A consumer brand in radio-controlled flying wants a V-tail foam aeroplane for first-person-view (FPV) flying and small mapping jobs, made for it under contract. Its customers fly alone from rough grass. They carry the aeroplane in a car, put it together in the field, throw it by hand and land it on its belly. The forward camera needs a view with nothing turning in front of it. Owners change payloads often, so the aeroplane must balance with or without one and without added ballast. They also want an open, flat place on the nose for a small sensor of their own.

The maker is a general contract manufacturer. It works in plastics, foam, wood, sheet and bar metal, and also does printing, finishing and electronics assembly. Its trade suppliers cover castings, composites, textiles, motors, batteries and hardware.

| Need | Target or limit |
|---|---|
| Volume | 6,000 a year |
| Wing span | 1.5 m at most |
| Longest item when packed | 1.0 m at most |
| Payload in the body | 0.65 kg |
| Flying mass, payload included | 2.0 kg at most |
| Stall speed at full load | 12 m/s at most |
| Static thrust | at least 0.35 of the full-load weight |
| Flight time at cruise | 30 min |
| Pull-up / landing load | 4 g / 3 g, with payload |
| Travel of each control surface | at least 15° each way |
| Supply | 11.1 V lithium pack, XT60 plug |
| FPV camera | 19 × 19 mm body |
| Flat on the nose | at least 35 × 70 mm |
| Air temperature | up to 40 °C |

## Design

## What full load asks

I size the structure for the aeroplane I expect to get, not the one I hope for. My estimate is 1.77 kg ready to fly, so 2.42 kg with 0.65 kg aboard. That is over the mass limit, and I come back to it in the check.

- Pull-up: 2.42 × 9.81 × 4 / 2 = 47 N on each wing panel.
- Landing: 2.42 × 9.81 × 3 = 71 N on the wheel.
- Stall: a 1300 mm span with a 242 mm root chord gives 0.285 m². At a lift coefficient of 1.2, √(2 × 23.7 / (1.225 × 0.285 × 1.2)) = 10.6 m/s.

## Layout: a clear view and a wing that packs

| Choice | Taken | Alternative | Why it loses |
|---|---|---|---|
| Propeller | Pusher behind the tail cone | Tractor on the nose | Turns in front of the camera and takes the nose flat |
| Wing | Two panels on a removable tube | One piece | 1300 mm long, against 1.0 m for packing |
| Foam | Cored, with a separate lower skin | Solid | About 300 g a panel |
| Battery access | Sliding sled | Hatch carried forward over the pack | Cuts into the nose flat |
| Hinge | Tape | Thinned line of foam | The foam needs about 3 mm to fill, too thick to fold |

## Taking weight out of the foam

The moulded bead foam weighs 150 g/l. A solid wing panel of 0.126 m² and about 16 mm mean thickness would hold 2.0 l, or 300 g. So each panel is open below, with a 3.5 mm roof and 4 mm ribs, and a flush 3.5 mm skin closes it. The fuselage wall thins from 7 mm in front to 4 mm at the tail. Foam stands thicker at the nose, the hatch ledges and the locating pegs, and where plywood, carbon or equipment is let in. Trailing edges are 3.2 mm so that they fill.

## Carrying 47 N across the body

A 10 × 8 mm carbon joiner, 420 mm long, crosses the body. An 8 × 6 mm spar in each panel slides into it.

With the lift 250 mm out from the root, the lever to the plywood side plate is 280 mm. The moment is 47 × 0.28 = 13.2 N·m. The joiner's section modulus is 58 mm³, so the stress is 227 MPa. An 8 × 6 mm tube there would see about 385 MPa, with little in hand against the 500 MPa or so that I expect a wrapped tube to bear.

A slit nylon clamp in each panel grips the joiner, and its M3 screw is reached from below. A 4 mm rear rod and three foam tabs hold the panel's angle. Side plates, two formers and a tray make one plywood frame, which spreads the load into the foam.

## A battery out of reach of the hatch

A motor in the tail calls for a heavy pack far forward. At its normal place the pack ends 80 mm ahead of the clear hatch opening. It therefore rides on a plywood sled in a floor track. A cord draws the sled aft, the pack is strapped on, and the two go forward together. A thumb screw locks the sled's tongue under the hatch.

Seven holes at 10 mm give 60 mm of travel, which moves the balance by about 375 × 60 / 1765 = 13 mm.

For the pack's size I assume a lift-to-drag ratio of 7, 15 m/s and half the power lost. That gives 23.7 / 7 × 15 / 0.5 = 102 W, or 9.2 A. Half an hour takes 4.6 Ah for the motor alone. 80% of a 6 Ah pack is 4.8 Ah. The boards' 3.8 W take another 0.17 Ah, which leaves next to nothing for the servos.

## Propeller drive

A 2216 outrunner of 1100 Kv turns a 9 × 5 inch propeller directly. It needs 0.155 N·m at 10,200 rpm, against 0.16 rated, so 166 W at the shaft. With 55% of that going into the air, a 229 mm disc gives about 9.4 N. The motor stands on a 4 mm plywood firewall, whose four curved slots pass cooling air and the phase leads.

At the throw the propeller passes the thrower's hand. The flight controller must therefore hold the motor still until it has felt the throw and the tail is clear, which costs some height. This delay has yet to be set up.

## Four surfaces, one linkage

Ailerons and ruddervators each have a 12 g servo. At 25 m/s the air's pressure is 383 Pa. If all of it bears on an aileron of 270 × 39 mm, it makes 4.0 N at 19.5 mm, or 0.08 N·m. The servo gives 0.09 rated and 0.18 stalled. The ruddervators are smaller and ask less.

Arm and horn are both 14 mm long, so the surface follows the servo one to one, within 6% at the swept tail. A stalled servo pushes 0.18 / 0.014 = 13 N. The 2 mm aileron wire, 115 mm between pivots, buckles at about 111 N. Play of 0.06 mm at the arm and 0.05 mm at the horn makes 0.45° at the surface.

The hinge faces open upward in a 21° vee, for ±20° of travel. One 0.3 mm tape lies across the underside, and a second folds into the 0.7 mm gap and fills it.

## Pieces and how they are made

| Pieces | Material | Process, and what it asks |
|---|---|---|
| Body halves, hatch, wings, skins, spar covers, fins, surfaces | Foam | Moulded; draft, no thin edges; mirrored moulds for left and right |
| Nose frame, hatch strips | Plywood, 2 mm, painted | Laser cut; tabs and slots |
| Centre frame, hatch formers, nut, axle and board plates, firewall, sled parts | Plywood, 2 to 4 mm | Laser cut; flat shapes only |
| Horns, spar clamps | PA6 | Injection moulded; the horn's hole is reamed |
| Wheel | ABS | Injection moulded, parted on the tread |
| Pushrods | Stainless spring steel 301 | Wire bent; inside radius 1.5 diameters |
| Power board | FR4 | Etched and placed |

Carbon tubes and rods, servos, motor, propeller, battery, radio gear, tape and screws are bought.

## Power and leads

The battery plugs into the power board on the starboard wall, and this plug is the isolator. A 45 N pull on it goes through four M3 screws into a plywood plate. The board feeds the 40 A speed controller and makes 5 V at 5 A on a separate fuse, so the controls outlive a motor fault.

Aileron leads run in the spar channels and unplug under the hatch. The camera lead passes up through the nose deck, under the shelf and through the nose wall.

## Putting it together, and taking it apart

1. Glue up the plywood frames, and thread the battery strap through the sled while its underside can be reached.
2. Fit the fins, complete with servos, to the open body halves. Stick the radio receiver and video transmitter to the port half. Lay the inner plywood frames, sled, power board and wheel in the starboard half and close it with the port half.
3. Add nose frame, camera, motor and controllers.
4. Push the joiner and rear rod through the body, slide on the finished wings, tighten the clamps and plug in the leads.
5. Fit the propeller while there is no battery, then the pack and hatch.

In the field the hatch comes off first, by two screws. Each wing then needs one clamp screw and one plug undone.

## Check against the brief

| Target | Verdict |
|---|---|
| 6,000 a year | Not shown: 15 foam pieces per aeroplane make 90,000 mouldings a year; cycle times and the number of moulds must be worked out |
| Span 1.5 m | Met: 1.30 m |
| Packed length 1.0 m | Met: 0.85 m, nose to propeller stud |
| Payload 0.65 kg within 2.0 kg | Missed: 2.4 kg at full payload; about 0.23 kg fits within 2.0 kg |
| Stall 12 m/s | 10.6 m/s worked out; to be tested |
| Thrust 0.35 of weight | 9.4 / 23.7 = 0.40 worked out; to be tested |
| 30 min | To be tested; rests on the assumed drag, with almost no reserve at full load until lighter foam brings that to 2.0 kg, where the motor would take 3.8 Ah |
| 4 g and 3 g | To be tested; the joiner has about twice the strength needed, but foam and glue are unproven |
| Travel 15° | Met: 20° |
| 11.1 V, XT60 | Met: three-cell pack with an XT60 plug |
| Camera 19 × 19 mm | Met: seat 19.2 × 19.1 mm, with no propeller in view |
| Nose flat 35 × 70 mm | Met: 45 × 83 mm |
| Balance without ballast | To be tested; by estimate, with the present foam, only the three foremost sled settings suit no payload and only the two rearmost suit the full one |
| 40 °C | To be tested, first of all on the 5 V converter at its full 5 A and on the motor at full throttle, only 3% below its rated torque |

The foam's density is what costs payload. The other weak spot is the propeller, which reaches about 15 mm below the line of wheel and keel. The motor is braked before landing, but a blade that stops pointing down can still strike.

Three things hold up the release:

1. The foam pieces need a lighter grade of bead, to take out at least 2.42 − 2.0 = 0.42 kg, and the sled's settings must move aft, since the foam's own centre of weight lies behind the aeroplane's. The pieces hold 5.30 l, so the foam may weigh 150 − 420 / 5.30, or about 70 g/l. The new settings have to be worked out, and strength, balance and the filling of the 3.2 mm edges with larger beads checked again. This change is not in the model below yet.
2. The delay that keeps the motor still at the throw has to be set up and tested, since the thrower's hand depends on it.
3. The propeller needs folding blades, or the keel must be more than 15 mm deeper, so that no blade strikes on landing. Neither is drawn so far.

design.py (build123d, millimetres) builds the pieces and their assembly, and ends with product, the parts list, where each made piece names the folder of its shop programs. Its other words: bodies: what moves as one, the first standing still; joins: how the copies of a body hold; joints: a tree, each at 0 in the pose drawn; loops: pins that close a linkage; cables: drawn only; order: each copy with the way it comes from, and how far; show: about six seconds of the product at work; yearly: how many are made in a year; spec: the ratings, loads, sizes and flows of such a product; drives: what moves each axis; tools: tool points with their payload; balances: it walks, flies, swims or balances. Part 1 of 3:

FILE: design.py
import math
from functools import cache

from build123d import *


# X runs to the port wing tip, Y aft from the nose, Z up from the underside of the wheel.

# ---- Fuselage lines: station, half width, belly, back, height of the widest line, fullness above and below (0.55 round, 1 boxy)
HULL = [
    (0, 9, 90, 113, 102, 0.55, 0.55),
    (5, 19, 76, 120, 101, 0.55, 0.6),
    (13, 27, 63, 127, 100, 0.6, 0.6),
    (25, 34, 53, 133, 98, 0.65, 0.65),
    (45, 40, 44, 139, 96, 0.75, 0.7),
    (75, 45, 37, 143, 95, 0.85, 0.75),
    (112, 49, 33, 144, 95, 0.95, 0.85),
    (160, 51, 32, 145, 95, 0.95, 0.9),
    (230, 53, 32, 146.5, 95, 1, 0.9),
    (290, 54, 33, 147.5, 95, 1, 0.9),
    (335, 54, 35, 157, 97, 1, 0.9),
    (380, 53, 38, 162, 100, 1, 0.9),
    (460, 50, 42, 156, 100, 1, 0.9),
    (545, 47, 46, 148, 102, 1, 0.9),
    (620, 43, 50, 147.5, 105, 1, 0.85),
    (700, 36, 61, 147, 109, 0.85, 0.75),
    (770, 30, 79, 146, 115, 0.65, 0.6),
    (808, 27, 90, 145, 118, 0.55, 0.55),
    (818, 25, 93, 143, 118, 0.55, 0.55),
]
ROOM_Y, FOAM_WALL = (120, 775), (7, 4)
LAND = 5  # foam round whatever is let into a rib
DRAFT = 1.5
GLUE = 0.1  # bond line round whatever is let into the foam
BAY_FLOOR, TRACK_TOP, TRACK_END = 51, 60, 356  # the front bay's floor has a track for the battery sled
REAR_FLOOR, REAR_FLOOR_Y = 56, (486, 535)  # seat of the speed controller, and rear stop of the sled
TUNNEL_Y, TUNNEL = 52, (49, 48)  # the battery bay runs on over the wheel
DECK_HOLE_Y, DECK_HOLE_D = 41, 10  # passes the camera's plug
CHIN, CHIN_HALF = [(36, 54), (60, 11), (120, 19), (175, 36), (175, 56)], 13
KEEL, KEEL_HALF = [(585, 62), (585, 52), (752, 15), (768, 50), (776, 92)], 6
WHEEL_Y, WHEEL_D, WHEEL_W = 100, 45, 10
HUB_W, WELL_HALF, AXLE_D, AXLE_L, AXLE_PLATE_R = 11, 6, 3, 20, 18
WINDOW_Z, WINDOW = 83, 22
CAMERA_Y, CAMERA = 13, 19  # seat for a 19 x 19 micro camera, whose lens stands level with the sides of the window
AERIAL_Y, AERIAL_D = 618, 8
TAIL_RECESS = (642, 669, 15, 140)  # from, to, half width, floor
VENT_Y, VENT_D = 558, 10
PEGS, PEG_D, PEG_L = [(45, 59), (145, 39), (200, 139), (690, 138), (600, 56), (735, 75)], 6, 5
THRUST_Z, FIREWALL_Y, FIREWALL_D, FIREWALL_T, MOTOR_BAY_D, LEAD_SLOT_R = 118, 784, 46, 4, 42, 16
AIR_SLOT_W, AIR_SLOT_ARC = 7, 31  # four curved slots in the firewall cool the motor

# ---- Plywood
THIN_PLY, PLY, TAB_PLAY = 2, 3, 0.2
DECK_Z, WALL_Y, WALL_SLOPE = 107, 113.5, 42
WALL_HOLE_UP, WALL_HOLE_D, DUCT = 27, 37, (12, 15)
CHEEK_X, CHEEK_LINE, CHEEK_REACH = 22.5, [(12, 0), (18, 10), (28, 19), (52, 31), (92, 38), (133, 39.5)], 56
CHEEK_TABS, WALL_TAB_UP, NOSE_TAB = (55, 92), 28, 14
FRONT_Y, FRONT_H, SHELF_Z = 28.5, 19, 123
FORMER_HALF, FORMER_FOOT, FORMER_TOP = 42, 55, 136.5
PLATE_X, PLATE_FOOT, PLATE_TAB_Z, FRAME_TAB = 36, 108, 122, 12
TRAY_Z, TRAY_HALF, TRAY_TAB_X = 76, 28, 18
STIFFENER_D, STIFFENER_Z, STIFFENER_ENDS = 3, 74, ((46, 240), (38.5, 570))
REAR_EYE_R = 4.2  # the side plate closes over the rear rod

# ---- Hatch
HATCH_Y, HATCH_HALF, LEDGE_Z, LEDGE, HATCH_PLAY = (231, 590), 31, 137, 15, 0.3
STRIP, STRIP_Z, SCREW_IN, HATCH_FILL_Y = (44, 10), 145, 6.5, 310
HATCH_CELLS = [(252, 298), (322, 355), (377, 455), (471, 569)]  # cored from below
ARCH_HALF, ARCH_FOOT, NUT_PLATE, NUT_PLATE_Z = 36, 108, (40, 17), 132

# ---- Wing lines, from the root's leading edge: span, leading edge, trailing edge, thickness
WING_ROOT = Vector(69, 305, 152.5)
WING = [(0, 0, 242, 27), (90, 0, 242, 27), (180, 0, 242, 27), (280, 4, 240, 26), (380, 17, 238, 24), (430, 32, 238, 22), (480, 51, 237, 19),
        (515, 66, 237, 16), (545, 86, 233, 13), (566, 112, 223, 10), (576, 137, 210, 7), (581, 164, 195, 4.5)]
INCIDENCE, DIHEDRAL, UPSWEEP_FROM, UPSWEEP = 1.9, 0.7, 470, 15
WING_FOIL = ([(0, 0.36), (0.15, 1), (0.45, 0.92), (0.72, 0.33)], [(0, -0.26), (0.12, -0.4), (0.4, -0.24), (0.7, -0.12)])
TRAILING_EDGE = 3.2  # the thinnest foam that fills
SPAR_Y, SPAR_Z, JOINER_D, JOINER_L, SPAR_D, SPAR_SPAN = 61, 4.5, 10, 420, 8, (46, 396)
REAR_Y, REAR_Z, REAR_TUBE_D, REAR_TUBE_L, REAR_ROD_D, REAR_ROD_L = 158, 0.5, 6, 290, 4, 717
TUBE_SEATS = (30, 110, 190, 265)
CHANNEL, CLAMP_AT = (-9, 13), 104
ROOT_TABS, ROOT_TAB = [(24, 4), (108, 2), (176, -1.8)], (6, 18, 5)  # place along and above the chord; reach, length, height
LEAD_Y, LEAD_Z, LEAD_D = 76, 0.5, 12  # passes the aileron lead with its plug
SPAR_CONE, TUBE_CHAMFER = 0.7, 0.4  # lead-ins where the wing slides on
FILL_MARKS, FILL_D = [(42, 92), (440, 100)], 20
SKIN = [(6, 14), (270, 17), (380, 31), (430, 46), (480, 65), (515, 82), (535, 104), (535, 180), (500, 186), (176, 186), (170, 208), (6, 208)]
SKIN_T, ROOF_T, SKIN_LEDGE, WING_RIBS, RIB_W = 3.5, 3.5, 4, (104, 195, 297, 398, 470), 4
AILERON_MID, AILERON_L, AILERON_Y, AILERON_LAND = 316, 270, 200, -1.2  # both ailerons alike
AILERON_SERVO = (-115, 4.8)  # ahead of and above the hinge

# ---- Fin lines, from the front corner of its seat: span, leading edge, trailing edge, thickness
FIN_ROOT, FIN_ANGLE, SEAT_L = Vector(22, 640, 129), 38.5, 138
FIN = [(-2, -7, 142, 13), (60, 30, 157, 12.5), (120, 66, 172, 11), (178, 101, 187, 9), (196, 115, 192, 8), (206, 133, 194, 6.5), (212, 158, 195, 5), (214, 176, 193, 4.5)]
FIN_FOIL = ([(0, 0.3), (0.12, 0.66), (0.45, 0.58), (0.72, 0.33)], [(0, -0.3), (0.12, -0.66), (0.45, -0.58), (0.72, -0.33)])
RUDDER_SPAN, RUDDER_Y, RUDDER_SWEEP, RUDDER_LAND = (17, 195), 110, 17.5, -1.6
FIN_HORN, FIN_SERVO_Y = 82, 79
FIN_ROD_D, FIN_ROD_L, FIN_ROD_AHEAD, FIN_ROD_Z = 3, 180, 15, -0.7
FIN_LEAD_Y, FIN_WINDOW = 76, (12, 6.5)  # a window in the corner of the seat passes the servo's plug: length, reach to each side

# ---- Hinges and linkages
THROW = 20
TAPE_W, TAPE_T, TAPE_UP = 16, 0.3, 3.5
HINGE_GAP, HINGE_VEE, END_GAP = 0.7, 10.5, 1.6
LEVER, LEVER_T, WIRE_D, WIRE_R, Z_BEND, Z_TAIL, ROD_OVER = 14, 1.6, 2, 4, 5, 8, 7
HORN_FOOT, HORN_FOOT_W, HORN_FOOT_T, HORN_TANG, HORN_TANG_H = (9, 22), 14, 1.5, (11, 18), 4.4
HORN_HOLE, HORN_WAIST, HORN_MOUTH, ARM_HOLE = 2.5, 2.3, 3, 2.06  # the horn's hole is moulded with a waist and reamed: the stopper rocks in it, without slack
STOPPER_REACH, STOPPER_L, STOPPER_NECK, STOPPER_PIN = Z_BEND, 9.5, 1.3, 2.45
SERVO_L, SERVO_W, SERVO_BASE, SERVO_TOP, SERVO_TOWER, SERVO_LUGS, SERVO_LUG_X, SPLINE_D = 22.3, 11.8, -30.1, -8.1, -3.8, 32, -13.1, 4.8

# ---- Spar clamp
CLAMP_L, CLAMP_D, CLAMP_SLIT, CLAMP_EAR, CLAMP_EAR_W, CLAMP_EAR_T, CLAMP_SCREW_Y, CLAMP_FOOT = 32, 14, 1.5, -16, 11, 2.5, -11.5, 15

# ---- Motor and propeller: 28 mm outrunner, M3 at 16 and 19, adapter with M2.5 on 15
CROSS_T, CROSS_R, MOTOR_D, MOTOR_L, MOTOR_HOLES = 2.5, 17, 27.8, 34, [(8, 0), (-8, 0), (0, 9.5), (0, -9.5)]
ADAPTER_T, ADAPTER_R, PROP_HUB, WASHER_T = 5, 7.5, 9, 1.6
PROP_D, PROP_PITCH, PROP_REST = 228.6, 127, 35
BLADE = [(7, 11, 5), (18, 14, 3.6), (38, 21, 2.6), (60, 22, 2), (85, 17, 1.5), (104, 11, 1.1), (PROP_D / 2, 4, 0.8)]  # radius, chord, thickness

# ---- Equipment
PAD_T, LOOP_T = 2, 3
PAD, LOOP_TAPE, LOOP_AT = (30, 20, PAD_T), (40, 20, LOOP_T), 24
FERRITE, FERRITE_AT = (16, 9, 6), (24, 107)
BATTERY = (45, 105, 40)
# The pack is strapped to a sled, which is drawn under the hatch to take it, pushed forward and locked through one of the holes in its tongue
SLED, TONGUE_W, TONGUE_Y, SLED_PLAY = (56, 76), 24, (12, 182), 0.4
STRAP_W, STRAP_T, STRAP_X = 16, 1, 9
LOCK_Y, ANCHOR, TRIM_FROM, TRIM_PITCH, TRIM_HOLES = 280, (24, 24), 106, 10, 7
BATTERY_Y = TRIM_FROM + TRIM_PITCH  # balances it at Y 366; the holes give Y 364 to 376, and with a full payload Y 353 to 362
CONTROLLER, CONTROLLER_Y, SATELLITE = (33, 65, 14), 403, (24, 36, 10)
PLUG, PLUGS, PLUG_PITCH, PLUG_IN, PLUG_Z, PLUG_GRIP = (2.54, 14, 8), 6, 4, 5, 3, 0.04
POWER_PLUG, POWER_PLUG_X, VIDEO_PLUG_X, TOP_SOCKET_Y = (13, 4.5, 11), -7.5, (5, 11), -25  # sockets in the controller's top
LEAD_SOCKET, LEAD_SOCKET_AT = (4.2, 18, 10.5), (22, 392, 122)  # where each wing's lead plugs in, under the hatch
ESC, ESC_Y = (26, 55, 9), 512
BULLET, BULLET_SLEEVE, BULLET_PITCH = (3, 7), (4.5, 12), 6.5  # diameter and length of a 3 mm motor plug's pin and sleeve
RECEIVER, RECEIVER_AT = (36, 20, 8), (303, 90)  # receiver and transmitter are on the port wall, their aerials upright
VIDEO, VIDEO_AT = (30, 20, 6), (44, 192, 78)
BOARD, BOARD_CORNER, BOARD_AT, BOARD_SEAT_X = (60, 48, 1.6), 2, (298, 104), 47.5
BOARD_HOLES, BOARD_HOLE_D, BOARD_PLATE, SPACER_L = (26, 40), 3.2, (36, 50), 2
BOARD_PLUG = (24.2, 8.6)  # six-pin Molex CLIK-Mate, 3 A a pin
XT60_X, XT60_Y, XT60_PITCH, XT60_PIN, XT60_LUG = 21, -9, 7.2, 2.7, (6, 6.75)  # AMASS XT60PW
XT60_UPRIGHT_PIN = 4.5  # AMASS XT60-M

LOW = (Align.CENTER, Align.CENTER, Align.MIN)
HIGH = (Align.CENTER, Align.CENTER, Align.MAX)


def tan(angle):
    return math.tan(math.radians(angle))


def between(x, y, z):
    """A block between two values on each axis."""
    return Solid.make_box(x[1] - x[0], y[1] - y[0], z[1] - z[0], Plane((x[0], y[0], z[0])))


def rod(d, start, end):
    way = Vector(end) - Vector(start)
    return Solid.make_cylinder(d / 2, way.length, Plane(start, z_dir=way))


def side_profile(points, x0, x1):
    """A polygon in Y and Z, carried across from x0 to x1."""
    return Solid.extrude(Face(Wire.make_polygon([(x0, y, z) for y, z in points])), (x1 - x0, 0, 0))


def starboard(port_piece):
    with BuildPart() as piece:
        add(port_piece)
        mirror(about=Plane.YZ, mode=Mode.REPLACE)
    return piece.part


def opposite(place):
    """The place of a starboard piece, from that of its port twin."""
    (x, y, z), (a, b, c) = place.position, place.orientation
    return Location((-x, y, z), (a, -b, -c))


# ======== Lofted skins
def faired(rows, count):
    """Rows at even steps, on curves that pass through the given ones and never overshoot them."""
    steps = [math.hypot(b[0] - a[0], max(abs(v - u) for u, v in zip(a[1:4], b[1:4]))) for a, b in zip(rows, rows[1:])]
    rates = [[(v - u) / h for u, v in zip(a, b)] for a, b, h in zip(rows, rows[1:], steps)]
    slopes = [rates[0], *([2 * p * q / (p + q) if p * q > 0 else 0 for p, q in zip(a, b)] for a, b in zip(rates, rates[1:])), rates[-1]]
    out = []
    for i in range(count):
        s, k = i * sum(steps) / (count - 1), 0
        while k < len(steps) - 1 and s > steps[k]:
            s, k = s - steps[k], k + 1
        t, h = s / steps[k], steps[k]
        out.append([(1 + 2 * t) * (1 - t) ** 2 * a + t * (1 - t) ** 2 * h * p + t * t * (3 - 2 * t) * b + t * t * (t - 1) * h * q
                    for a, b, p, q in zip(rows[k], rows[k + 1], slopes[k], slopes[k + 1])])
    return out


def hull_section(y, half, belly, back, widest, full_above, full_below, seam=0):
    """Half a fuselage frame: two quarter curves that leave the centre seam with draft."""
    edges = []
    for z, full in ((back, full_above), (belly, full_below)):
        fall = math.copysign(full * half * tan(DRAFT), z - widest)
        edges.append(Edge.make_bezier((seam, y, z), (full * half, y, z - fall), (half, y, widest + full * (z - fall - widest)), (half, y, widest)))
    return Wire([*edges, Edge.make_line((seam, y, belly), (seam, y, back))])


def room_section(y, half, belly, back, *rest):
    """The inside of a fuselage frame; the wall thins evenly toward the tail."""
    wall = FOAM_WALL[0] + (FOAM_WALL[1] - FOAM_WALL[0]) * (y - ROOM_Y[0]) / (ROOM_Y[1] - ROOM_Y[0])
    return hull_section(y, half - wall, belly + wall, back - wall, *rest)


def foil_section(x, nose, tail, thickness, foil, height=lambda x, y: 0):
    """An aerofoil across X, on the chord line that height gives."""
    def point(along, rise):
        y = nose + along * (tail - nose)
        return x, y, height(x, y) + rise
    ends = point(1, TRAILING_EDGE / 2), point(1, -TRAILING_EDGE / 2)
    sides = [Edge.make_bezier(point(0, 0), *(point(a, r * thickness + math.copysign(a * a * TRAILING_EDGE / 4, r)) for a, r in side), end)
             for side, end in zip(foil, ends)]
    return Wire([*sides, Edge.make_line(*ends)])


def chord_height(x, y):
    return x * tan(DIHEDRAL) - y * tan(INCIDENCE) + UPSWEEP * (max(x - UPSWEEP_FROM, 0) / (WING[-1][0] - UPSWEEP_FROM)) ** 2.5


@cache
def hull_skin():
    return Solid.make_loft([hull_section(*row) for row in faired(HULL, 70)])


@cache
def wing_skin():
    return Solid.make_loft([foil_section(*row, WING_FOIL, chord_height) for row in faired(WING, 60)])


@cache
def fin_skin():
    return Solid.make_loft([foil_section(*row, FIN_FOIL) for row in faired(FIN, 36)])


def shoulder(inner):
    """The wing's root section carried inboard to x = inner, thickening for draft."""
    _, nose, tail, thickness = WING[0]
    sections = [foil_section(x - WING_ROOT.X, nose, tail, thickness + (WING_ROOT.X - x) * tan(DRAFT) / 2, WING_FOIL, lambda _, y: chord_height(0, y))
                for x in (inner, WING_ROOT.X)]
    return Solid.make_loft(sections).moved(Pos(WING_ROOT))


# ======== Places
WING_AT = Pos(WING_ROOT)
REAR_AXIS = Pos(0, REAR_Y, REAR_Z)
FIN_AT = Pos(FIN_ROOT) * Rot(0, -FIN_ANGLE, 0)
SPAR = Vector(0, WING_ROOT.Y + SPAR_Y, WING_ROOT.Z + SPAR_Z)
REAR = Vector(0, WING_ROOT.Y + REAR_Y, WING_ROOT.Z + REAR_Z)
LEAD = Vector(0, WING_ROOT.Y + LEAD_Y, WING_ROOT.Z + LEAD_Z)
WALL_AT = Pos(0, WALL_Y, DECK_Z) * Rot(WALL_SLOPE, 0, 0) * Pos(0, 0, -THIN_PLY)
FORMER_Y = (SPAR.Y, REAR.Y)
SLED_Z = BAY_FLOOR + THIN_PLY
HATCH_ENDS = [Pos(0, HATCH_Y[0], 0), Pos(0, HATCH_Y[1], 0) * Rot(0, 0, 180)]  # Y points into the opening
UPRIGHT = Rot(90, 0, 0)  # a flat piece stood across the fuselage
LENGTHWISE = Location(Plane.YZ)  # a flat piece stood along it
ROLLED = Rot(0, 180, 0)

# A hinge's place has X along the hinge line and Z = 0 on the flat that takes the tape.
AILERON_HINGE = Pos(AILERON_MID, AILERON_Y, chord_height(AILERON_MID, AILERON_Y) + AILERON_LAND) * Rot(0, -DIHEDRAL, 0)
RUDDER_MID = sum(RUDDER_SPAN) / 2
RUDDER_L = (RUDDER_SPAN[1] - RUDDER_SPAN[0]) / math.cos(math.radians(RUDDER_SWEEP))
RUDDER_HINGE = Pos(RUDDER_MID, RUDDER_Y + (RUDDER_MID - RUDDER_SPAN[0]) * tan(RUDDER_SWEEP), RUDDER_LAND) * Rot(0, 0, RUDDER_SWEEP)
RUDDER_HORN = Pos(FIN_HORN, RUDDER_Y + (FIN_HORN - RUDDER_SPAN[0]) * tan(RUDDER_SWEEP), RUDDER_LAND)
FIN_ROD = RUDDER_HINGE * Pos(4, -FIN_ROD_AHEAD, FIN_ROD_Z)
RUDDER_SERVO = (FIN_SERVO_Y - RUDDER_HORN.position.Y, -RUDDER_LAND)


def servo_place(horn, servo):
    return horn * Pos(0, *servo)


def rod_place(horn, servo):
    return servo_place(horn, servo) * Pos(0, 0, -LEVER) * Rot(math.degrees(math.atan2(-servo[1], -servo[0])), 0, 0)


# ======== Flat outlines that the foam is moulded to
def former_outline():
    with BuildSketch() as outline:
        with Locations((0, FORMER_FOOT)):
            Rectangle(2 * FORMER_HALF, PLATE_FOOT - FORMER_FOOT, align=(Align.CENTER, Align.MIN))
            Rectangle(2 * PLATE_X, FORMER_TOP - FORMER_FOOT, align=(Align.CENTER, Align.MIN))
        fillet(outline.vertices().group_by(Axis.Y)[0], 16)
    return outline.sketch


def plate_outline():
    front, rear = FORMER_Y[0] - 9, FORMER_Y[1] + 11
    with BuildSketch() as outline:
        Polygon((front, PLATE_FOOT), (rear, PLATE_FOOT), (rear, REAR.Z), (REAR.Y - 11, REAR.Z), (LEAD.Y + 8, SPAR.Z + 8.5), (front, SPAR.Z + 8.5), align=None)
        fillet(outline.vertices().group_by(Axis.X)[0].sort_by(Axis.Y)[-1], 8)
        with Locations((REAR.Y, REAR.Z)):
            Circle(REAR_EYE_R)
    return outline.sketch


def arch_outline():
    with BuildSketch() as outline:
        with Locations((0, ARCH_FOOT)):
            Rectangle(2 * ARCH_HALF, LEDGE_Z - ARCH_FOOT, align=(Align.CENTER, Align.MIN))
        fillet(outline.vertices().group_by(Axis.Y)[-1], 6)
    return outline.sketch


def firewall_outline():
    with BuildSketch() as outline:
        Circle(FIREWALL_D / 2)
        with Locations((0, -FIREWALL_D / 2)):
            Rectangle(12, 10)  # key against the motor's torque
    return outline.sketch


def groove(outline, place, thickness):
    """The room for a plywood piece that lies about its place."""
    return Solid.extrude(outline.face(), (0, 0, thickness + GLUE)).moved(place * Pos(0, 0, -(thickness + GLUE) / 2))


# ======== Fuselage
def fairing(points, half, corner, edge):
    with BuildPart() as part:
        with BuildSketch(Plane.YZ) as profile:
            Polygon(*points, align=None)
            fillet(profile.vertices().sort_by(Axis.Y)[0], corner)
        extrude(amount=half)
        fillet(part.faces().sort_by(Axis.X)[-1].edges(), edge)
    return part.part


def nose_bay():
    """What is cut away for the plywood deck and its sloping wall."""
    floor, top = DECK_Z - THIN_PLY, WALL_AT * Pos(0, 80, 0)
    corner = WALL_Y + THIN_PLY * tan(WALL_SLOPE / 2)
    return side_profile([(-5, floor), (corner, floor), (top.position.Y, top.position.Z), (-5, top.position.Z)], -1, 60)


def fin_seat(play=0):
    return between((FIN_ROOT.X, 60), (FIN_ROOT.Y + play, FIN_ROOT.Y + SEAT_L - play), (FIN_ROOT.Z, 160))


def root_tab(y, z, play=0):
    reach, length, height = ROOT_TAB
    with BuildPart() as tab:
        with BuildSketch(Plane.YZ.offset(1)):
            with Locations((y, z)):
                SlotOverall(length + 2 * play, height + 2 * play)
        extrude(amount=-reach - 1 - play)
    return tab.part


@cache
def fuselage_outside():
    """The port half as its outer mould shapes it."""
    with BuildPart() as body:
        add(hull_skin())
        add(shoulder(HATCH_HALF - 6))
        add(fairing(CHIN, CHIN_HALF, 9, 3))
        add(fairing(KEEL, KEEL_HALF, 12, 4))
        add([nose_bay(), fin_seat()], mode=Mode.SUBTRACT)
        add([root_tab(y, z, 0.2).moved(WING_AT) for y, z in ROOT_TABS], mode=Mode.SUBTRACT)
    return body.part


def land(x, y, z):
    """Foam that stands on the wall and reaches inward to x."""
    return between((x, 60), y, z)


def lands():
    """Ribs and seats, all of which draw toward the seam."""
    (front, rear), (x0, y0), (x1, y1) = HATCH_Y, *STIFFENER_ENDS
    across, top, reach = -2, 175, STIFFENER_D / 2
    rail = Face(Wire.make_polygon([(x0 - reach, y0 - LAND), (60, y0 - LAND), (60, y1 + LAND), (x1 - reach, y1 + LAND)]))
    arches = (front + LEDGE + PLY / 2, rear - LEDGE - PLY / 2)
    return [
        between((across, 60), (-30, 90), (-LAND - 1, 40)).moved(WALL_AT),  # behind the nose wall
        land(across, (TUNNEL_Y, TRACK_END), (20, TRACK_TOP)),
        land(across, REAR_FLOOR_Y, (20, REAR_FLOOR)),
        *(land(across, y, (NUT_PLATE_Z - PLY, top)) for y in ((front - LAND, arches[0]), (arches[1], rear + LAND))),  # hatch ledges
        *(land(ARCH_HALF - 4, (y - LAND, y + LAND), (ARCH_FOOT - 4, top)) for y in arches),
        *(land(FORMER_HALF - 4, (y - LAND, y + LAND), (20, top)) for y in FORMER_Y),
        land(PLATE_X, (FORMER_Y[0] - 14, FORMER_Y[1] + 16), (LEDGE_Z + 4, top)),  # behind the side plate
        Solid.extrude(rail, (0, 0, 9)).moved(Pos(0, 0, STIFFENER_Z - 4.5)),
        land(BOARD_SEAT_X, (BOARD_AT[0] - BOARD_PLATE[0] / 2, RECEIVER_AT[0] + PAD[0] / 2), (STIFFENER_Z, BOARD_AT[1] + BOARD_PLATE[1] / 2)),
        land(VIDEO_AT[0], (VIDEO_AT[1] - PAD[0] / 2, VIDEO_AT[1] + PAD[0] / 2), (BAY_FLOOR, VIDEO_AT[2] + PAD[1] / 2)),
        land(across, (TAIL_RECESS[0] - LAND, TAIL_RECESS[1] + LAND), (TAIL_RECESS[3] - LAND, top)),
        land(FIN_ROOT.X - LAND, (FIN_ROOT.Y - LAND, FIREWALL_Y), (FIN_ROOT.Z - LAND, top)),  # behind the fin seat
        *(land(across, (y - PEG_D, y + PEG_D), (z - PEG_D, top) if z > DECK_Z else (20, z + PEG_D)) for y, z in PEGS)]


@cache
def fuselage_inside():
    """All that the core forms from the seam side: bays, openings, and grooves for the plywood."""
    (front, rear), seam = HATCH_Y, -1
    (x0, y0), (x1, y1) = STIFFENER_ENDS
    reach, half, track_end = STIFFENER_D / 2 + 0.02, WINDOW / 2, TRACK_END + 1
    with BuildPart() as core:
        add(Solid.make_loft([room_section(*row, seam) for row in faired(HULL, 70) if ROOM_Y[0] < row[0] < ROOM_Y[1]]))
        for foam in lands():
            add(foam, mode=Mode.SUBTRACT)
        # Hatch opening, with a ledge at each end
        add(between((seam, HATCH_HALF), (front, rear), (LEDGE_Z, 185)))
        add(between((seam, HATCH_HALF), (front + LEDGE, rear - LEDGE), (NUT_PLATE_Z - PLY - 1, LEDGE_Z)))
        for end in HATCH_ENDS:
            add(groove(arch_outline(), end * Pos(0, LEDGE + (PLY + GLUE) / 2, 0) * UPRIGHT, PLY))
            add(between((-NUT_PLATE[0] / 2 - GLUE, NUT_PLATE[0] / 2 + GLUE), (LEDGE - NUT_PLATE[1] - GLUE, LEDGE), (NUT_PLATE_Z - PLY - 1, NUT_PLATE_Z)).moved(end))
            add(rod(4, (0, SCREW_IN, NUT_PLATE_Z - 1), (0, SCREW_IN, LEDGE_Z + 1)).moved(end))
        # Centre frame, wing tubes and aileron lead
        for y in FORMER_Y:
            add(groove(former_outline(), Pos(0, y, 0) * UPRIGHT, PLY))
        with BuildSketch(Plane.YZ.offset(seam)):
            add(plate_outline())
            offset(amount=GLUE, kind=Kind.INTERSECTION)
        extrude(amount=PLATE_X + PLY - seam)
        for at, d in ((SPAR, JOINER_D + 0.1), (REAR, REAR_ROD_D + 0.1), (LEAD, LEAD_D)):
            add(rod(d, at + (PLATE_X, 0, 0), at + (WING_ROOT.X + 1, 0, 0)))
        # Stiffener groove; seat for the power module, and room for its nuts
        with BuildSketch(Plane.XY.offset(STIFFENER_Z)):
            Polygon((seam, y0 - 1), (x0 + reach, y0 - 1), (x1 + reach, y1 + 1), (seam, y1 + 1), align=None)
        extrude(amount=reach, both=True)
        with BuildSketch(Plane.YZ.offset(seam)):
            with Locations(BOARD_AT):
                RectangleRounded(BOARD_PLATE[0] + 1, BOARD_PLATE[1] + 1, 4)
        extrude(amount=BOARD_SEAT_X - seam)
        with BuildSketch(Plane.YZ.offset(seam)):
            with Locations(BOARD_AT):
                with GridLocations(*BOARD_HOLES, 2, 2):
                    Circle(4)
        extrude(amount=BOARD_SEAT_X + 1.6 - seam)
        # Nose window, camera seat, way for its lead, and air duct
        add(between((seam, half), (-1, CAMERA_Y), (WINDOW_Z - half, WINDOW_Z + half)))
        add(between((seam, CAMERA / 2 + GLUE), (CAMERA_Y, CAMERA_Y + CAMERA + GLUE), (WINDOW_Z - CAMERA / 2, WINDOW_Z + CAMERA / 2 + GLUE)))
        add(between((seam, 7), (CAMERA_Y + CAMERA - 1, TUNNEL_Y - LAND), (WINDOW_Z - 4, WINDOW_Z + CAMERA / 2)))
        add(rod(DECK_HOLE_D, (0, DECK_HOLE_Y, WINDOW_Z), (0, DECK_HOLE_Y, DECK_Z)))
        with BuildSketch(Plane(WALL_AT * Pos(0, WALL_HOLE_UP + 2, 1))):
            Ellipse(*DUCT)
        extrude(amount=-32)
        # Battery tunnel; track for the sled's edges and its tongue; seat for the anchor and its nut
        add(between((seam, TUNNEL[0] / 2), (TUNNEL_Y, track_end), (SLED_Z, SLED_Z + TUNNEL[1])))
        track_start = TRIM_FROM - SLED[1] / 2 - 1
        add(between((seam, SLED[0] / 2 + SLED_PLAY), (track_start, track_end), (SLED_Z, SLED_Z + THIN_PLY + SLED_PLAY)))
        add(between((seam, TONGUE_W / 2 + SLED_PLAY), (TRIM_FROM - STRAP_W, track_end), (BAY_FLOOR, SLED_Z)))
        add(between((seam, ANCHOR[0] / 2 + GLUE), (LOCK_Y - ANCHOR[1] / 2 - GLUE, LOCK_Y + ANCHOR[1] / 2 + GLUE), (BAY_FLOOR - PLY, BAY_FLOOR)))
        add(rod(8, (0, LOCK_Y, BAY_FLOOR - PLY - 2), (0, LOCK_Y, BAY_FLOOR)))
        # Wheel well, and seats for the axle and its plate
        for radius, depth in ((WHEEL_D / 2 + 2, WELL_HALF), (AXLE_PLATE_R + GLUE, WELL_HALF + PLY)):
            add(rod(2 * radius, (0, WHEEL_Y, WHEEL_D / 2), (depth, WHEEL_Y, WHEEL_D / 2)))
        add(rod(AXLE_D + 0.05, (0, WHEEL_Y, WHEEL_D / 2), (AXLE_L / 2, WHEEL_Y, WHEEL_D / 2)))
        # Tail deck, belly vent, tail servo lead
        add(rod(AERIAL_D, (0, AERIAL_Y, 120), (0, AERIAL_Y, 150)))
        add(between((seam, TAIL_RECESS[2]), TAIL_RECESS[:2], (TAIL_RECESS[3], 150)))
        add(rod(VENT_D, (0, VENT_Y, 40), (0, VENT_Y, REAR_FLOOR + 2)))
        lead, (length, side) = FIN_ROOT.Y + FIN_LEAD_Y, FIN_WINDOW
        add(between((seam, FIN_ROOT.X + side), (lead - length / 2, lead + length / 2), (FIN_ROOT.Z - LAND - 1, FIN_ROOT.Z + side)))
        # Motor bay
        add(rod(MOTOR_BAY_D, (0, ROOM_Y[1] - 10, THRUST_Z), (0, HULL[-1][0] + 1, THRUST_Z)))
        add(groove(firewall_outline(), Pos(0, FIREWALL_Y + FIREWALL_T / 2, THRUST_Z) * UPRIGHT, FIREWALL_T))
    return core.part


@cache
def fuselage_shell():
    with BuildPart() as shell:
        add(fuselage_outside())
        add(fuselage_inside(), mode=Mode.SUBTRACT)
    return shell.part


def pegs(play=0):
    return [rod(PEG_D + 2 * play, (-PEG_L - play, y, z), (0, y, z)) for y, z in PEGS]


def make_left_fuselage():
    with BuildPart() as half:
        add(fuselage_shell())
        add(pegs())
    return half.part


def make_right_fuselage():
    with BuildPart() as half:
        add(fuselage_shell())
        mirror(about=Plane.YZ, mode=Mode.REPLACE)
        add(pegs(GLUE), mode=Mode.SUBTRACT)
    return half.part


def make_hatch():
    (front, rear), half = HATCH_Y, HATCH_HALF - HATCH_PLAY
    with BuildPart() as hatch:
        add(hull_skin())
        add(shoulder(0))
        add(between((0, half), (WING_ROOT.Y + 0.1, WING_ROOT.Y + 30), (LEDGE_Z, WING_ROOT.Z)))  # fills in under the leading edge
        add(between((-1, half), (front + HATCH_PLAY, rear - HATCH_PLAY), (LEDGE_Z, 185)), mode=Mode.INTERSECT)
        cells = [between((-1, half - LAND), y, (LEDGE_Z - 1, 185)) for y in HATCH_CELLS]
        add([hatch.part.moved(Pos(0, 0, -ROOF_T - 0.5)) & cell for cell in cells], mode=Mode.SUBTRACT)
        mirror(about=Plane.YZ)
        for at, d in ((SPAR, JOINER_D + 1), (REAR, REAR_ROD_D + 1)):  # notches over the wing tubes
            with BuildSketch(Plane.YZ):
                with Locations((at.Y, at.Z - 15)):
                    SlotCenterToCenter(30, d, rotation=90)
            extrude(amount=HATCH_HALF, both=True, mode=Mode.SUBTRACT)
        add(rod(FILL_D, (0, HATCH_FILL_Y, LEDGE_Z), (0, HATCH_FILL_Y, LEDGE_Z + 1)), mode=Mode.SUBTRACT)  # where the beads are blown in
        for end in HATCH_ENDS:
            add(between((-STRIP[0] / 2 - GLUE, STRIP[0] / 2 + GLUE), (0, SCREW_IN + STRIP[1] / 2 + GLUE), (STRIP_Z, 150)).moved(end), mode=Mode.SUBTRACT)
            add(rod(3.4, (0, SCREW_IN, LEDGE_Z), (0, SCREW_IN, 150)).moved(end), mode=Mode.SUBTRACT)
    return hatch.part


# ======== Control surfaces and their pockets
def hinge_side(way):
    """All that lies aft of (1) or ahead of (-1) a hinge, whose faces open upward in a vee."""
    lean, gap = 20 * tan(HINGE_VEE), HINGE_GAP / 2
    return side_profile([(way * y, z) for y, z in ((gap, -20), (gap, 0), (gap + lean, 20), (90, 20), (90, -20))], -200, 200)


def tape_groove(length):
    return between((-length / 2, length / 2), (-TAPE_W / 2 - 0.5, TAPE_W / 2 + 0.5), (-20, 0))


def surface_bay(hinge, span):
    """The cut-out for a control surface, between two span stations."""
    lean, gap = 20 * tan(HINGE_VEE), HINGE_GAP / 2
    behind = side_profile([(-TAPE_W / 2 - 0.5, -20), (-TAPE_W / 2 - 0.5, 0), (-gap, 0), (-gap - lean, 20), (90, 20), (90, -20)], -200, 200)
    return behind.moved(hinge) & between((span[0] - END_GAP, span[1] + END_GAP), (0, 300), (-40, 40))


def control_surface(skin, hinge, span, horn):
    with BuildPart() as surface:
        add(skin)
        add(between(span, (0, 300), (-40, 40)), mode=Mode.INTERSECT)
        add(hinge_side(1).moved(hinge), mode=Mode.INTERSECT)
        add(tape_groove(400).moved(hinge), mode=Mode.SUBTRACT)
        add(between((-HORN_FOOT_W / 2 - 0.3, HORN_FOOT_W / 2 + 0.3), (0, HORN_FOOT[1] + 0.3), (-20, 0)).moved(horn), mode=Mode.SUBTRACT)
        add(between((-1, 1), (HORN_TANG[0] - GLUE, HORN_TANG[1] + GLUE), (-1, 20)).moved(horn), mode=Mode.SUBTRACT)
    return surface.part


def servo_pocket(roof):
    """Open below, with slots for the lugs and room for the arm."""
    front, middle = -SERVO_W / 2 - GLUE, (SERVO_L - SERVO_W) / 2
    return [between((SERVO_BASE - GLUE, 3.5), (front, front + SERVO_L + 2 * GLUE), (-20, roof)),
            between((SERVO_LUG_X - 1.2, SERVO_LUG_X + 1.2), (middle - SERVO_LUGS / 2 - 0.5, middle + SERVO_LUGS / 2 + 0.5), (-20, roof))]


# ======== Wing
AILERON_SPAN = (AILERON_MID - AILERON_L / 2, AILERON_MID + AILERON_L / 2)


def channel_plan(play=0):
    """The spar channel seen from below, with lobes for the clamp's ear and foot."""
    with BuildSketch() as plan:
        with Locations((-1, SPAR_Y + CHANNEL[0] + play)):
            Rectangle(SPAR_SPAN[1] + 3 - play, CHANNEL[1] - CHANNEL[0] - 2 * play, align=Align.MIN)
        with Locations((CLAMP_AT, SPAR_Y)):
            Rectangle(CLAMP_EAR_W + 3 - 2 * play, 3 - CLAMP_EAR - play, align=(Align.CENTER, Align.MAX))
            Rectangle(CLAMP_L + 1 - 2 * play, CLAMP_FOOT + 1 - play, align=(Align.CENTER, Align.MIN))
    return plan.sketch


def spar_grooves():
    joiner_end = JOINER_L / 2 - WING_ROOT.X + 1
    return [rod(JOINER_D + 0.2, (-1, SPAR_Y, SPAR_Z), (joiner_end, SPAR_Y, SPAR_Z)), rod(SPAR_D + 0.05, (joiner_end, SPAR_Y, SPAR_Z), (SPAR_SPAN[1] + 2, SPAR_Y, SPAR_Z))]


def clamp_room(low, high, front=CLAMP_EAR - 3, rear=CLAMP_FOOT + 1):
    ear, body = CLAMP_EAR_W / 2 + 1.5, CLAMP_L / 2 + 0.5
    return [between((CLAMP_AT - body, CLAMP_AT + body), (SPAR_Y + CHANNEL[0], SPAR_Y + rear), (low, high)),
            between((CLAMP_AT - ear, CLAMP_AT + ear), (SPAR_Y + front, SPAR_Y), (low, high))]


def skin_plan(inset=0):
    """The skin seen from below: it runs round the spar channel, the rear tube and the servo's seat."""
    servo = servo_place(AILERON_HINGE, AILERON_SERVO).position
    with BuildSketch() as plan:
        Polygon(*SKIN, align=None)
        add(channel_plan(), mode=Mode.SUBTRACT)
        with Locations((0, REAR_Y)):
            Rectangle(2 * (REAR_TUBE_L + LAND), REAR_TUBE_D + LAND, mode=Mode.SUBTRACT)
        with Locations((servo.X + SERVO_BASE - LAND, SPAR_Y)):
            Rectangle(2 * LAND + 4 - SERVO_BASE, servo.Y - SPAR_Y + SERVO_LUGS - LAND, align=Align.MIN, mode=Mode.SUBTRACT)
        if inset:
            offset(amount=-inset, kind=Kind.INTERSECTION)
    return plan.sketch


def prism(plan):
    """A plan carried right through the wing."""
    return Part([Solid.extrude(face, (0, 0, 60)) for face in plan.faces()]).moved(Pos(0, 0, -25))


def wing_cells():
    with BuildSketch() as plan:
        add(skin_plan(SKIN_LEDGE))
        with Locations([(x, 0) for x in WING_RIBS]):
            Rectangle(RIB_W, 500, mode=Mode.SUBTRACT)
    return prism(plan.sketch) & wing_skin().moved(Pos(0, 0, -ROOF_T))


@cache
def wing_panel():
    with BuildPart() as wing:
        add(wing_skin())
        add(wing_cells(), mode=Mode.SUBTRACT)
        add(prism(skin_plan(-GLUE)) - wing_skin().moved(Pos(0, 0, SKIN_T + GLUE)), mode=Mode.SUBTRACT)  # rebate for the skin
        add([root_tab(y, z) for y, z in ROOT_TABS])
        add(surface_bay(AILERON_HINGE, AILERON_SPAN), mode=Mode.SUBTRACT)
        with BuildSketch(Plane.XY.offset(SPAR_Z)):
            add(channel_plan())
        extrude(amount=-25, mode=Mode.SUBTRACT)
        add(spar_grooves(), mode=Mode.SUBTRACT)
        add(clamp_room(SPAR_Z, SPAR_Z + CLAMP_D / 2 + 0.02), mode=Mode.SUBTRACT)
        add([cut.moved(servo_place(AILERON_HINGE, AILERON_SERVO)) for cut in servo_pocket(SERVO_W / 2)], mode=Mode.SUBTRACT)
        # The servo's lead turns into the channel
        add(between((SERVO_BASE - GLUE, SERVO_LUG_X), (-13, 0), (-20, 2.5)).moved(servo_place(AILERON_HINGE, AILERON_SERVO)), mode=Mode.SUBTRACT)
        # The rear tube is moulded in, and the blades that held it leave slots
        add(rod(REAR_TUBE_D, (-1, REAR_Y, REAR_Z), (REAR_TUBE_L, REAR_Y, REAR_Z)), mode=Mode.SUBTRACT)
        add([between((x - 1, x + 1), (REAR_Y - 4, REAR_Y + 4), (-20, REAR_Z - 1)) for x in TUBE_SEATS], mode=Mode.SUBTRACT)
    return wing.part


def make_left_wing():
    """Its origin is at the root, on the axis of the moulded-in tube."""
    with BuildPart() as wing:
        add(wing_panel().moved(REAR_AXIS.inverse()))
    return wing.part


def make_right_wing():
    return starboard(make_left_wing())


@cache
def make_left_wing_skin():
    marks = [Vector(x, y, min(point.Z for point, _ in wing_skin().find_intersection_points(Axis((x, y, -30), (0, 0, 1))))) for x, y in FILL_MARKS]
    pads = [rod(FILL_D + 6, at - (0, 0, 5), at + (0, 0, SKIN_T + 1.5)) for at in marks]
    with BuildPart() as skin:
        add(prism(skin_plan()))
        add(wing_skin(), mode=Mode.INTERSECT)
        add(wing_skin().moved(Pos(0, 0, SKIN_T)) - pads, mode=Mode.SUBTRACT)
        add([rod(FILL_D, at - (0, 0, 5), at + (0, 0, 1)) for at in marks], mode=Mode.SUBTRACT)  # where the beads are blown in
    return skin.part


def make_right_wing_skin():
    return starboard(make_left_wing_skin())


@cache
def make_left_spar_cover():
    with BuildPart() as cover:
        with BuildSketch(Plane.XY.offset(SPAR_Z)):
            add(channel_plan(GLUE))
        extrude(amount=-25)
        add(wing_skin(), mode=Mode.INTERSECT)
        add(spar_grooves(), mode=Mode.SUBTRACT)
        add(clamp_room(SPAR_Z - CLAMP_D / 2 - 0.3, SPAR_Z), mode=Mode.SUBTRACT)
        add(between((-1, AILERON_MID + SERVO_LUG_X), (SPAR_Y + CHANNEL[1] - 4, SPAR_Y + CHANNEL[1] + 1), (SPAR_Z - 4.5, SPAR_Z)), mode=Mode.SUBTRACT)  # lead groove
        with Locations((CLAMP_AT, SPAR_Y + CLAMP_SCREW_Y)):
            Cylinder(3.2, 40, mode=Mode.SUBTRACT)
    return cover.part


def make_right_spar_cover():
    return starboard(make_left_spar_cover())


@cache
def make_left_aileron():
    with BuildPart() as aileron:
        add(control_surface(wing_skin(), AILERON_HINGE, AILERON_SPAN, AILERON_HINGE).moved(AILERON_HINGE.inverse()))
    return aileron.part


def make_right_aileron():
    return starboard(make_left_aileron())


# ======== Tail
@cache
def make_left_fin():
    seat = fin_seat(GLUE).moved(FIN_AT.inverse())
    with BuildPart() as fin:
        add(fin_skin())
        add(seat + between((11, 220), (GLUE, 200), (-8, 8)), mode=Mode.INTERSECT)
        add((hull_skin() & fin_seat(GLUE)).moved(FIN_AT.inverse()))  # the root block fills the seat flush with the tail cone
        add(surface_bay(RUDDER_HINGE, RUDDER_SPAN), mode=Mode.SUBTRACT)
        add([cut.moved(servo_place(RUDDER_HORN, RUDDER_SERVO)) for cut in servo_pocket(20)], mode=Mode.SUBTRACT)
        add(between((-1, FIN_HORN + SERVO_BASE + 2), (FIN_LEAD_Y - 2, FIN_LEAD_Y + 2), (-20, 1.5)), mode=Mode.SUBTRACT)  # lead groove
        with BuildSketch(Plane(FIN_ROD * LENGTHWISE)):
            with Locations((0, -5)):
                SlotCenterToCenter(10, FIN_ROD_D + 0.05, rotation=90)
        extrude(amount=FIN_ROD_L / 2 + 0.5, both=True, mode=Mode.SUBTRACT)
    return fin.part


def make_right_fin():
    return starboard(make_left_fin())


@cache
def make_left_ruddervator():
    with BuildPart() as rudder:
        add(control_surface(fin_skin(), RUDDER_HINGE, RUDDER_SPAN, RUDDER_HORN).moved(RUDDER_HINGE.inverse()))
    return rudder.part


def make_right_ruddervator():
    return starboard(make_left_ruddervator())


# ======== Plywood nose frame
def hull_slice(place):
    """Half the fuselage's section in the middle of a thin sheet that lies at place, drawn on that sheet."""
    middle = place * Pos(0, 0, THIN_PLY / 2)
    return (hull_skin() & Face.make_rect(400, 400, Plane(middle))).faces()[0].moved(middle.inverse())


def make_nose_deck():
    outline = hull_slice(Pos(0, 0, DECK_Z - THIN_PLY))
    with BuildPart() as deck:
        with BuildSketch():
            add(outline)
            Rectangle(120, 2 * WALL_Y, mode=Mode.INTERSECT)
            with Locations([(CHEEK_X + THIN_PLY / 2, y) for y in CHEEK_TABS]):
                Rectangle(THIN_PLY + TAB_PLAY, NOSE_TAB + TAB_PLAY, mode=Mode.SUBTRACT)
            mirror(about=Plane.YZ)
            with Locations((0, FRONT_Y + THIN_PLY / 2)):
                Rectangle(NOSE_TAB + TAB_PLAY, THIN_PLY + TAB_PLAY, mode=Mode.SUBTRACT)
            with Locations((0, DECK_HOLE_Y)):
                Circle(DECK_HOLE_D / 2, mode=Mode.SUBTRACT)
        extrude(amount=THIN_PLY)
    return deck.part


def make_nose_wall():
    outline = hull_slice(WALL_AT)
    with BuildPart() as wall:
        with BuildSketch():
            add(outline)
            Rectangle(120, 80, align=(Align.CENTER, Align.MIN), mode=Mode.INTERSECT)
            with Locations((CHEEK_X + THIN_PLY / 2, WALL_TAB_UP)):
                Rectangle(THIN_PLY + TAB_PLAY, NOSE_TAB + TAB_PLAY, mode=Mode.SUBTRACT)
            mirror(about=Plane.YZ)
            with Locations((0, WALL_HOLE_UP)):
                Circle(WALL_HOLE_D / 2, mode=Mode.SUBTRACT)
        extrude(amount=THIN_PLY)
    return wall.part


def make_nose_cheek():
    slope = Pos(WALL_Y, 0) * Rot(0, 0, WALL_SLOPE)
    peak = (slope * Pos(CHEEK_REACH, 0)).position
    with BuildPart() as cheek:
        with BuildSketch():
            with BuildLine():
                Spline(*CHEEK_LINE, peak)
                Polyline(peak, (WALL_Y, 0), CHEEK_LINE[0])
            make_face()
            with Locations([(y, 0) for y in CHEEK_TABS], slope * Pos(WALL_TAB_UP, 0)):
                Rectangle(NOSE_TAB, 2 * THIN_PLY)
        extrude(amount=THIN_PLY / 2, both=True)
    return cheek.part


def make_nose_shelf():
    with BuildPart() as shelf:
        with BuildSketch():
            with Locations((0, FRONT_Y + THIN_PLY)):
                Rectangle(2 * CHEEK_X, WALL_Y - FRONT_Y - THIN_PLY, align=(Align.CENTER, Align.MIN))
                Rectangle(NOSE_TAB, 2 * THIN_PLY)
        extrude(amount=THIN_PLY)
    return shelf.part


def make_nose_front():
    with BuildPart() as front:
        with BuildSketch():
            Rectangle(2 * CHEEK_X, FRONT_H, align=(Align.CENTER, Align.MIN))
            Rectangle(NOSE_TAB, 2 * THIN_PLY)
            with Locations((0, SHELF_Z - DECK_Z - THIN_PLY / 2)):
                Rectangle(NOSE_TAB + TAB_PLAY, THIN_PLY + TAB_PLAY, mode=Mode.SUBTRACT)
        extrude(amount=THIN_PLY / 2, both=True)
    return front.part


# ======== Plywood inside
def make_former():
    window_z, window = 107, (58, 46)
    with BuildSketch() as lattice:  # four triangles round a cross brace
        Rectangle(*window)
        for way in (1, -1):
            Rectangle(90, 6, rotation=way * math.degrees(math.atan2(window[1], window[0])), mode=Mode.SUBTRACT)
        fillet(lattice.vertices(), 2)
    with BuildPart() as former:
        with BuildSketch():
            add(former_outline())
            with Locations((0, PLATE_TAB_Z)):
                Rectangle(2 * (PLATE_X + PLY), FRAME_TAB)
            with Locations((0, window_z)):
                add(lattice.sketch, mode=Mode.SUBTRACT)
            with Locations((0, FORMER_FOOT + 9.5)):
                SlotOverall(52, 9, mode=Mode.SUBTRACT)  # way for the heavy leads
            with Locations([(way * TRAY_TAB_X, TRAY_Z - PLY / 2) for way in (1, -1)]):
                Rectangle(FRAME_TAB + TAB_PLAY, PLY + TAB_PLAY, mode=Mode.SUBTRACT)
            with Locations([(way * FORMER_HALF, STIFFENER_Z) for way in (1, -1)]):
                Rectangle(12.6, STIFFENER_D + TAB_PLAY, mode=Mode.SUBTRACT)
        extrude(amount=PLY / 2, both=True)
    return former.part

def make_side_plate():
    with BuildPart() as plate:
        with BuildSketch():
            add(plate_outline())
            for at, d in ((SPAR, JOINER_D + 0.2), (REAR, REAR_ROD_D + 0.2), (LEAD, LEAD_D)):
                with Locations((at.Y, at.Z)):
                    Circle(d / 2, mode=Mode.SUBTRACT)
            with Locations((421, PLATE_FOOT + 35)):
                SlotOverall(56, 14, mode=Mode.SUBTRACT)  # lightening
            with Locations((429, PLATE_TAB_Z)):
                SlotOverall(48, 14, mode=Mode.SUBTRACT)
            with Locations(LEAD_SOCKET_AT[1:]):
                Rectangle(LEAD_SOCKET[0] + TAB_PLAY, LEAD_SOCKET[2] + TAB_PLAY, mode=Mode.SUBTRACT)
            with Locations([(y, PLATE_TAB_Z) for y in FORMER_Y]):
                Rectangle(PLY + TAB_PLAY, FRAME_TAB + TAB_PLAY, mode=Mode.SUBTRACT)
        extrude(amount=PLY / 2, both=True)
    return plate.part


def make_tray():
    span = FORMER_Y[1] - FORMER_Y[0]
    with BuildPart() as tray:
        with BuildSketch():
            Rectangle(2 * TRAY_HALF, span - PLY)
            with GridLocations(2 * TRAY_TAB_X, 0, 2, 1):
                Rectangle(FRAME_TAB, span + PLY)
            with Locations((0, span / 2 - 24)):
                RectangleRounded(2 * TRAY_HALF - 16, 32, 6, mode=Mode.SUBTRACT)  # lightening, under the plugs
        extrude(amount=PLY)
    return tray.part


def make_hatch_former():
    with BuildPart() as arch:
        with BuildSketch():
            add(arch_outline())
            with Locations((0, ARCH_FOOT)):
                RectangleRounded(2 * ARCH_HALF - 14, 30, 8, mode=Mode.SUBTRACT)
            with Locations((0, NUT_PLATE_Z - PLY / 2)):
                Rectangle(FRAME_TAB + TAB_PLAY, PLY + TAB_PLAY, mode=Mode.SUBTRACT)
        extrude(amount=PLY / 2, both=True)
    return arch.part


def make_nut_plate():
    with BuildPart() as plate:
        with BuildSketch():
            with Locations((0, LEDGE)):
                Rectangle(*NUT_PLATE, align=(Align.CENTER, Align.MAX))
                Rectangle(FRAME_TAB, 2 * PLY)
            with Locations((0, SCREW_IN)):
                Circle(2, mode=Mode.SUBTRACT)
        extrude(amount=PLY)
    return plate.part


def make_hatch_strip():
    with BuildPart() as strip:
        with BuildSketch():
            RectangleRounded(*STRIP, 1)
            Circle(1.6, mode=Mode.SUBTRACT)
        extrude(amount=THIN_PLY)
    return strip.part


def make_axle_plate():
    """Spreads the landing load into the foam; its lower edge is flush with the chin."""
    with BuildPart() as plate:
        with BuildSketch():
            Polygon(*CHIN, align=None)
            with Locations((WHEEL_Y, WHEEL_D / 2)):
                Circle(AXLE_PLATE_R, mode=Mode.INTERSECT)
                Circle((AXLE_D + GLUE) / 2, mode=Mode.SUBTRACT)
        extrude(amount=PLY / 2, both=True)
    return plate.part


def make_firewall():
    with BuildPart() as firewall:
        with BuildSketch():
            add(firewall_outline())
            Circle(5, mode=Mode.SUBTRACT)
            with PolarLocations(CROSS_R, 4):
                Circle(2, mode=Mode.SUBTRACT)
            for angle in range(45, 360, 90):  # cooling air and motor leads
                SlotArc(Edge.make_circle(LEAD_SLOT_R, start_angle=angle - AIR_SLOT_ARC / 2, end_angle=angle + AIR_SLOT_ARC / 2), AIR_SLOT_W, mode=Mode.SUBTRACT)
        extrude(amount=FIREWALL_T / 2, both=True)
    return firewall.part


def make_battery_sled():
    """Its origin is under the middle of the pack."""
    with BuildPart() as sled:
        with BuildSketch():
            RectangleRounded(*SLED, 6)
            with GridLocations(2 * STRAP_X, 0, 2, 1):
                SlotOverall(STRAP_W + 3, 2.5, rotation=90, mode=Mode.SUBTRACT)
        extrude(amount=THIN_PLY)
    return sled.part


def make_sled_tongue():
    with BuildPart() as tongue:
        with BuildSketch() as outline:
            with Locations((0, TONGUE_Y[0])):
                Rectangle(TONGUE_W, TONGUE_Y[1] - TONGUE_Y[0], align=(Align.CENTER, Align.MIN))
            fillet(outline.vertices(), 5)
            with Locations([(0, LOCK_Y - TRIM_FROM - k * TRIM_PITCH) for k in range(TRIM_HOLES)]):
                Circle(1.7, mode=Mode.SUBTRACT)
        extrude(amount=THIN_PLY)
    return tongue.part


def make_sled_anchor():
    with BuildPart() as anchor:
        with BuildSketch():
            Rectangle(*ANCHOR)
            Circle(2, mode=Mode.SUBTRACT)
        extrude(amount=PLY)
    return anchor.part


def make_board_plate():
    """Takes the pull of the battery plug into the wall."""
    with BuildPart() as plate:
        with BuildSketch():
            RectangleRounded(*BOARD_PLATE, 4)
            with GridLocations(*BOARD_HOLES, 2, 2):
                Circle(2, mode=Mode.SUBTRACT)
        extrude(amount=PLY)
    return plate.part


# ======== Small mouldings and pushrods
def make_horn(reamed=True):
    with BuildPart() as horn:
        with BuildSketch(Plane.YZ):
            with BuildLine():
                CenterArc((0, -LEVER), 3.2, 135, 170)
                Polyline(PolarLine((0, -LEVER), 3.2, 305, mode=Mode.PRIVATE) @ 1, (HORN_FOOT[1] - 1, -1), (HORN_TANG[1], -1), (HORN_TANG[1], HORN_TANG_H),
                         (HORN_TANG[0], HORN_TANG_H), (HORN_TANG[0], -1), (HORN_FOOT[0] + 0.5, -1), PolarLine((0, -LEVER), 3.2, 135, mode=Mode.PRIVATE) @ 1)
            make_face()
        extrude(amount=LEVER_T / 2, both=True)
        with Locations([Pos(0, 0, -LEVER) * Rot(0, turn, 0) for turn in (90, -90)]):
            Cone(HORN_WAIST / 2, HORN_MOUTH / 2, LEVER_T / 2, align=LOW, mode=Mode.SUBTRACT)
        if reamed:
            add(rod(HORN_HOLE, (-LEVER_T, 0, -LEVER), (LEVER_T, 0, -LEVER)), mode=Mode.SUBTRACT)
        with BuildSketch(Plane.YZ):
            with Locations((HORN_FOOT[0], 0)):
                Rectangle(HORN_FOOT[1] - HORN_FOOT[0], HORN_FOOT_T, align=(Align.MIN, Align.MAX))
        extrude(amount=HORN_FOOT_W / 2, both=True, taper=0.5)
    return horn.part


def make_spar_clamp():
    ear = CLAMP_SLIT / 2 + CLAMP_EAR_T
    with BuildPart() as clamp:
        with BuildSketch(Plane.YZ) as section:
            Circle(CLAMP_D / 2)
            with Locations((0, CLAMP_D / 2 - 1)):
                Rectangle(CLAMP_FOOT, 2, align=(Align.MIN, Align.CENTER))  # foot, glued to the roof of the pocket
            fillet(section.vertices().filter_by_position(Axis.X, 4, 6), 1)
        extrude(amount=CLAMP_L / 2, both=True, taper=0.5)
        with BuildSketch(Plane.YZ):
            with Locations((CLAMP_EAR, -ear)):
                Rectangle(-CLAMP_EAR - 4, 2 * ear, align=Align.MIN)
                Rectangle(2 * (CLAMP_SCREW_Y - CLAMP_EAR) - 0.5, 2 * ear + 2, align=Align.MIN)  # wall round the nut
        extrude(amount=CLAMP_EAR_W / 2, both=True, taper=0.5)
        with BuildSketch(Plane.YZ):
            Circle(JOINER_D / 2 + 0.02)
            Rectangle(1 - CLAMP_EAR, CLAMP_SLIT - 0.1, align=(Align.MAX, Align.CENTER))
        extrude(amount=CLAMP_L / 2, both=True, taper=-0.5, mode=Mode.SUBTRACT)
        add(clamp_screw_core(), mode=Mode.SUBTRACT)
    return clamp.part


def clamp_screw_core(top=CLAMP_D / 2):
    """The clamp's screw hole and the pocket that holds the nut."""
    ear = CLAMP_SLIT / 2 + CLAMP_EAR_T
    with BuildPart() as core:
        with BuildSketch(Plane.XY.offset(ear)):
            with Locations((0, CLAMP_SCREW_Y)):
                RegularPolygon(2.85, 6, major_radius=False)
        extrude(amount=top - ear)
        add(rod(3.2, (0, CLAMP_SCREW_Y, -ear), (0, CLAMP_SCREW_Y, ear)))
    return core.part


def make_wheel():
    r, half, hub, web, lean = WHEEL_D / 2, WHEEL_W / 2, HUB_W / 2, 0.9, 0.1
    bore = AXLE_D / 2 + 0.12
    with BuildPart() as wheel:
        with BuildSketch() as section:
            with BuildLine():
                Polyline((0, r), (0, bore), (hub, bore + lean / 2), (hub, 3.5), (web, 3.5 + lean), (web, r - 2.6), (half, r - 2.6 + lean), (half, r - 1.2))
                ThreePointArc((half, r - 1.2), (half / 2, r - 0.35), (0, r))
            make_face()
            fillet(section.vertices().filter_by_position(Axis.X, web - 0.01, web + 0.01), 0.8)
            mirror(about=Plane.YZ)
        revolve(axis=Axis.X)
        with BuildSketch(Plane.YZ):
            with PolarLocations(13, 5, -90):
                Circle(3.5)
        extrude(amount=half, both=True, mode=Mode.SUBTRACT)
    return wheel.part


def pushrod_path(servo):
    """From the tail of the Z-bend, through the servo arm, to past the stopper."""
    return [(-Z_BEND, -Z_TAIL), (-Z_BEND, 0), (Z_BEND, 0), (Z_BEND, round(math.hypot(*servo)) + ROD_OVER)]


def pushrod(servo):
    with BuildPart() as wire:
        with BuildLine() as path:
            FilletPolyline(*pushrod_path(servo), radius=WIRE_R)
        with BuildSketch(Plane((-Z_BEND, -Z_TAIL, 0), z_dir=(0, 1, 0))):
            Circle(WIRE_D / 2)
        sweep(path=path.line)
    return wire.part


def make_aileron_pushrod():
    return pushrod(AILERON_SERVO)


def make_tail_pushrod():
    return pushrod(RUDDER_SERVO)


# ======== Power module
def make_power_board():
    with BuildPart() as board:
        with BuildSketch():
            RectangleRounded(*BOARD[:2], BOARD_CORNER)
            for x, d in ((-XT60_X, XT60_UPRIGHT_PIN), (XT60_X, XT60_PIN)):
                with Locations((x, XT60_Y)):
                    with GridLocations(0, XT60_PITCH, 1, 2):
                        Circle(d / 2, mode=Mode.SUBTRACT)
            with Locations((XT60_X + XT60_LUG[0], XT60_Y)):
                with GridLocations(0, 2 * XT60_LUG[1], 1, 2):
                    SlotOverall(1.7, 0.6, mode=Mode.SUBTRACT)
            with GridLocations(*BOARD_HOLES, 2, 2):
                Circle(BOARD_HOLE_D / 2, mode=Mode.SUBTRACT)
        extrude(amount=BOARD[2])
    return board.part


# ======== Bought parts
def tube(d, bore, length, cone=0, countersink=0):
    with BuildPart() as part:
        Cylinder(d / 2, length, rotation=(0, 90, 0))
        if bore:
            Cylinder(bore / 2, length, rotation=(0, 90, 0), mode=Mode.SUBTRACT)
        for diameter, size in ((d, cone), (bore, countersink)):
            if size:
                chamfer([edge for edge in part.edges().filter_by(GeomType.CIRCLE) if abs(2 * edge.radius - diameter) < 0.01], size)
    return part.part


def hinge_tape(length):
    """One strip lies across the underside; the other is folded down into the vee, where it fills the gap and sticks to the first."""
    gap, lean = HINGE_GAP / 2, TAPE_UP * tan(HINGE_VEE)
    with BuildPart() as tape:
        Box(length, TAPE_W, TAPE_T, align=HIGH)
        for way in (1, -1):
            leaf = [(gap, 0), (gap + lean, TAPE_UP), (gap + lean - TAPE_T, TAPE_UP), (gap - TAPE_T, 0)]
            add(side_profile([(way * y, z) for y, z in leaf], -length / 2, length / 2))
    return tape.part
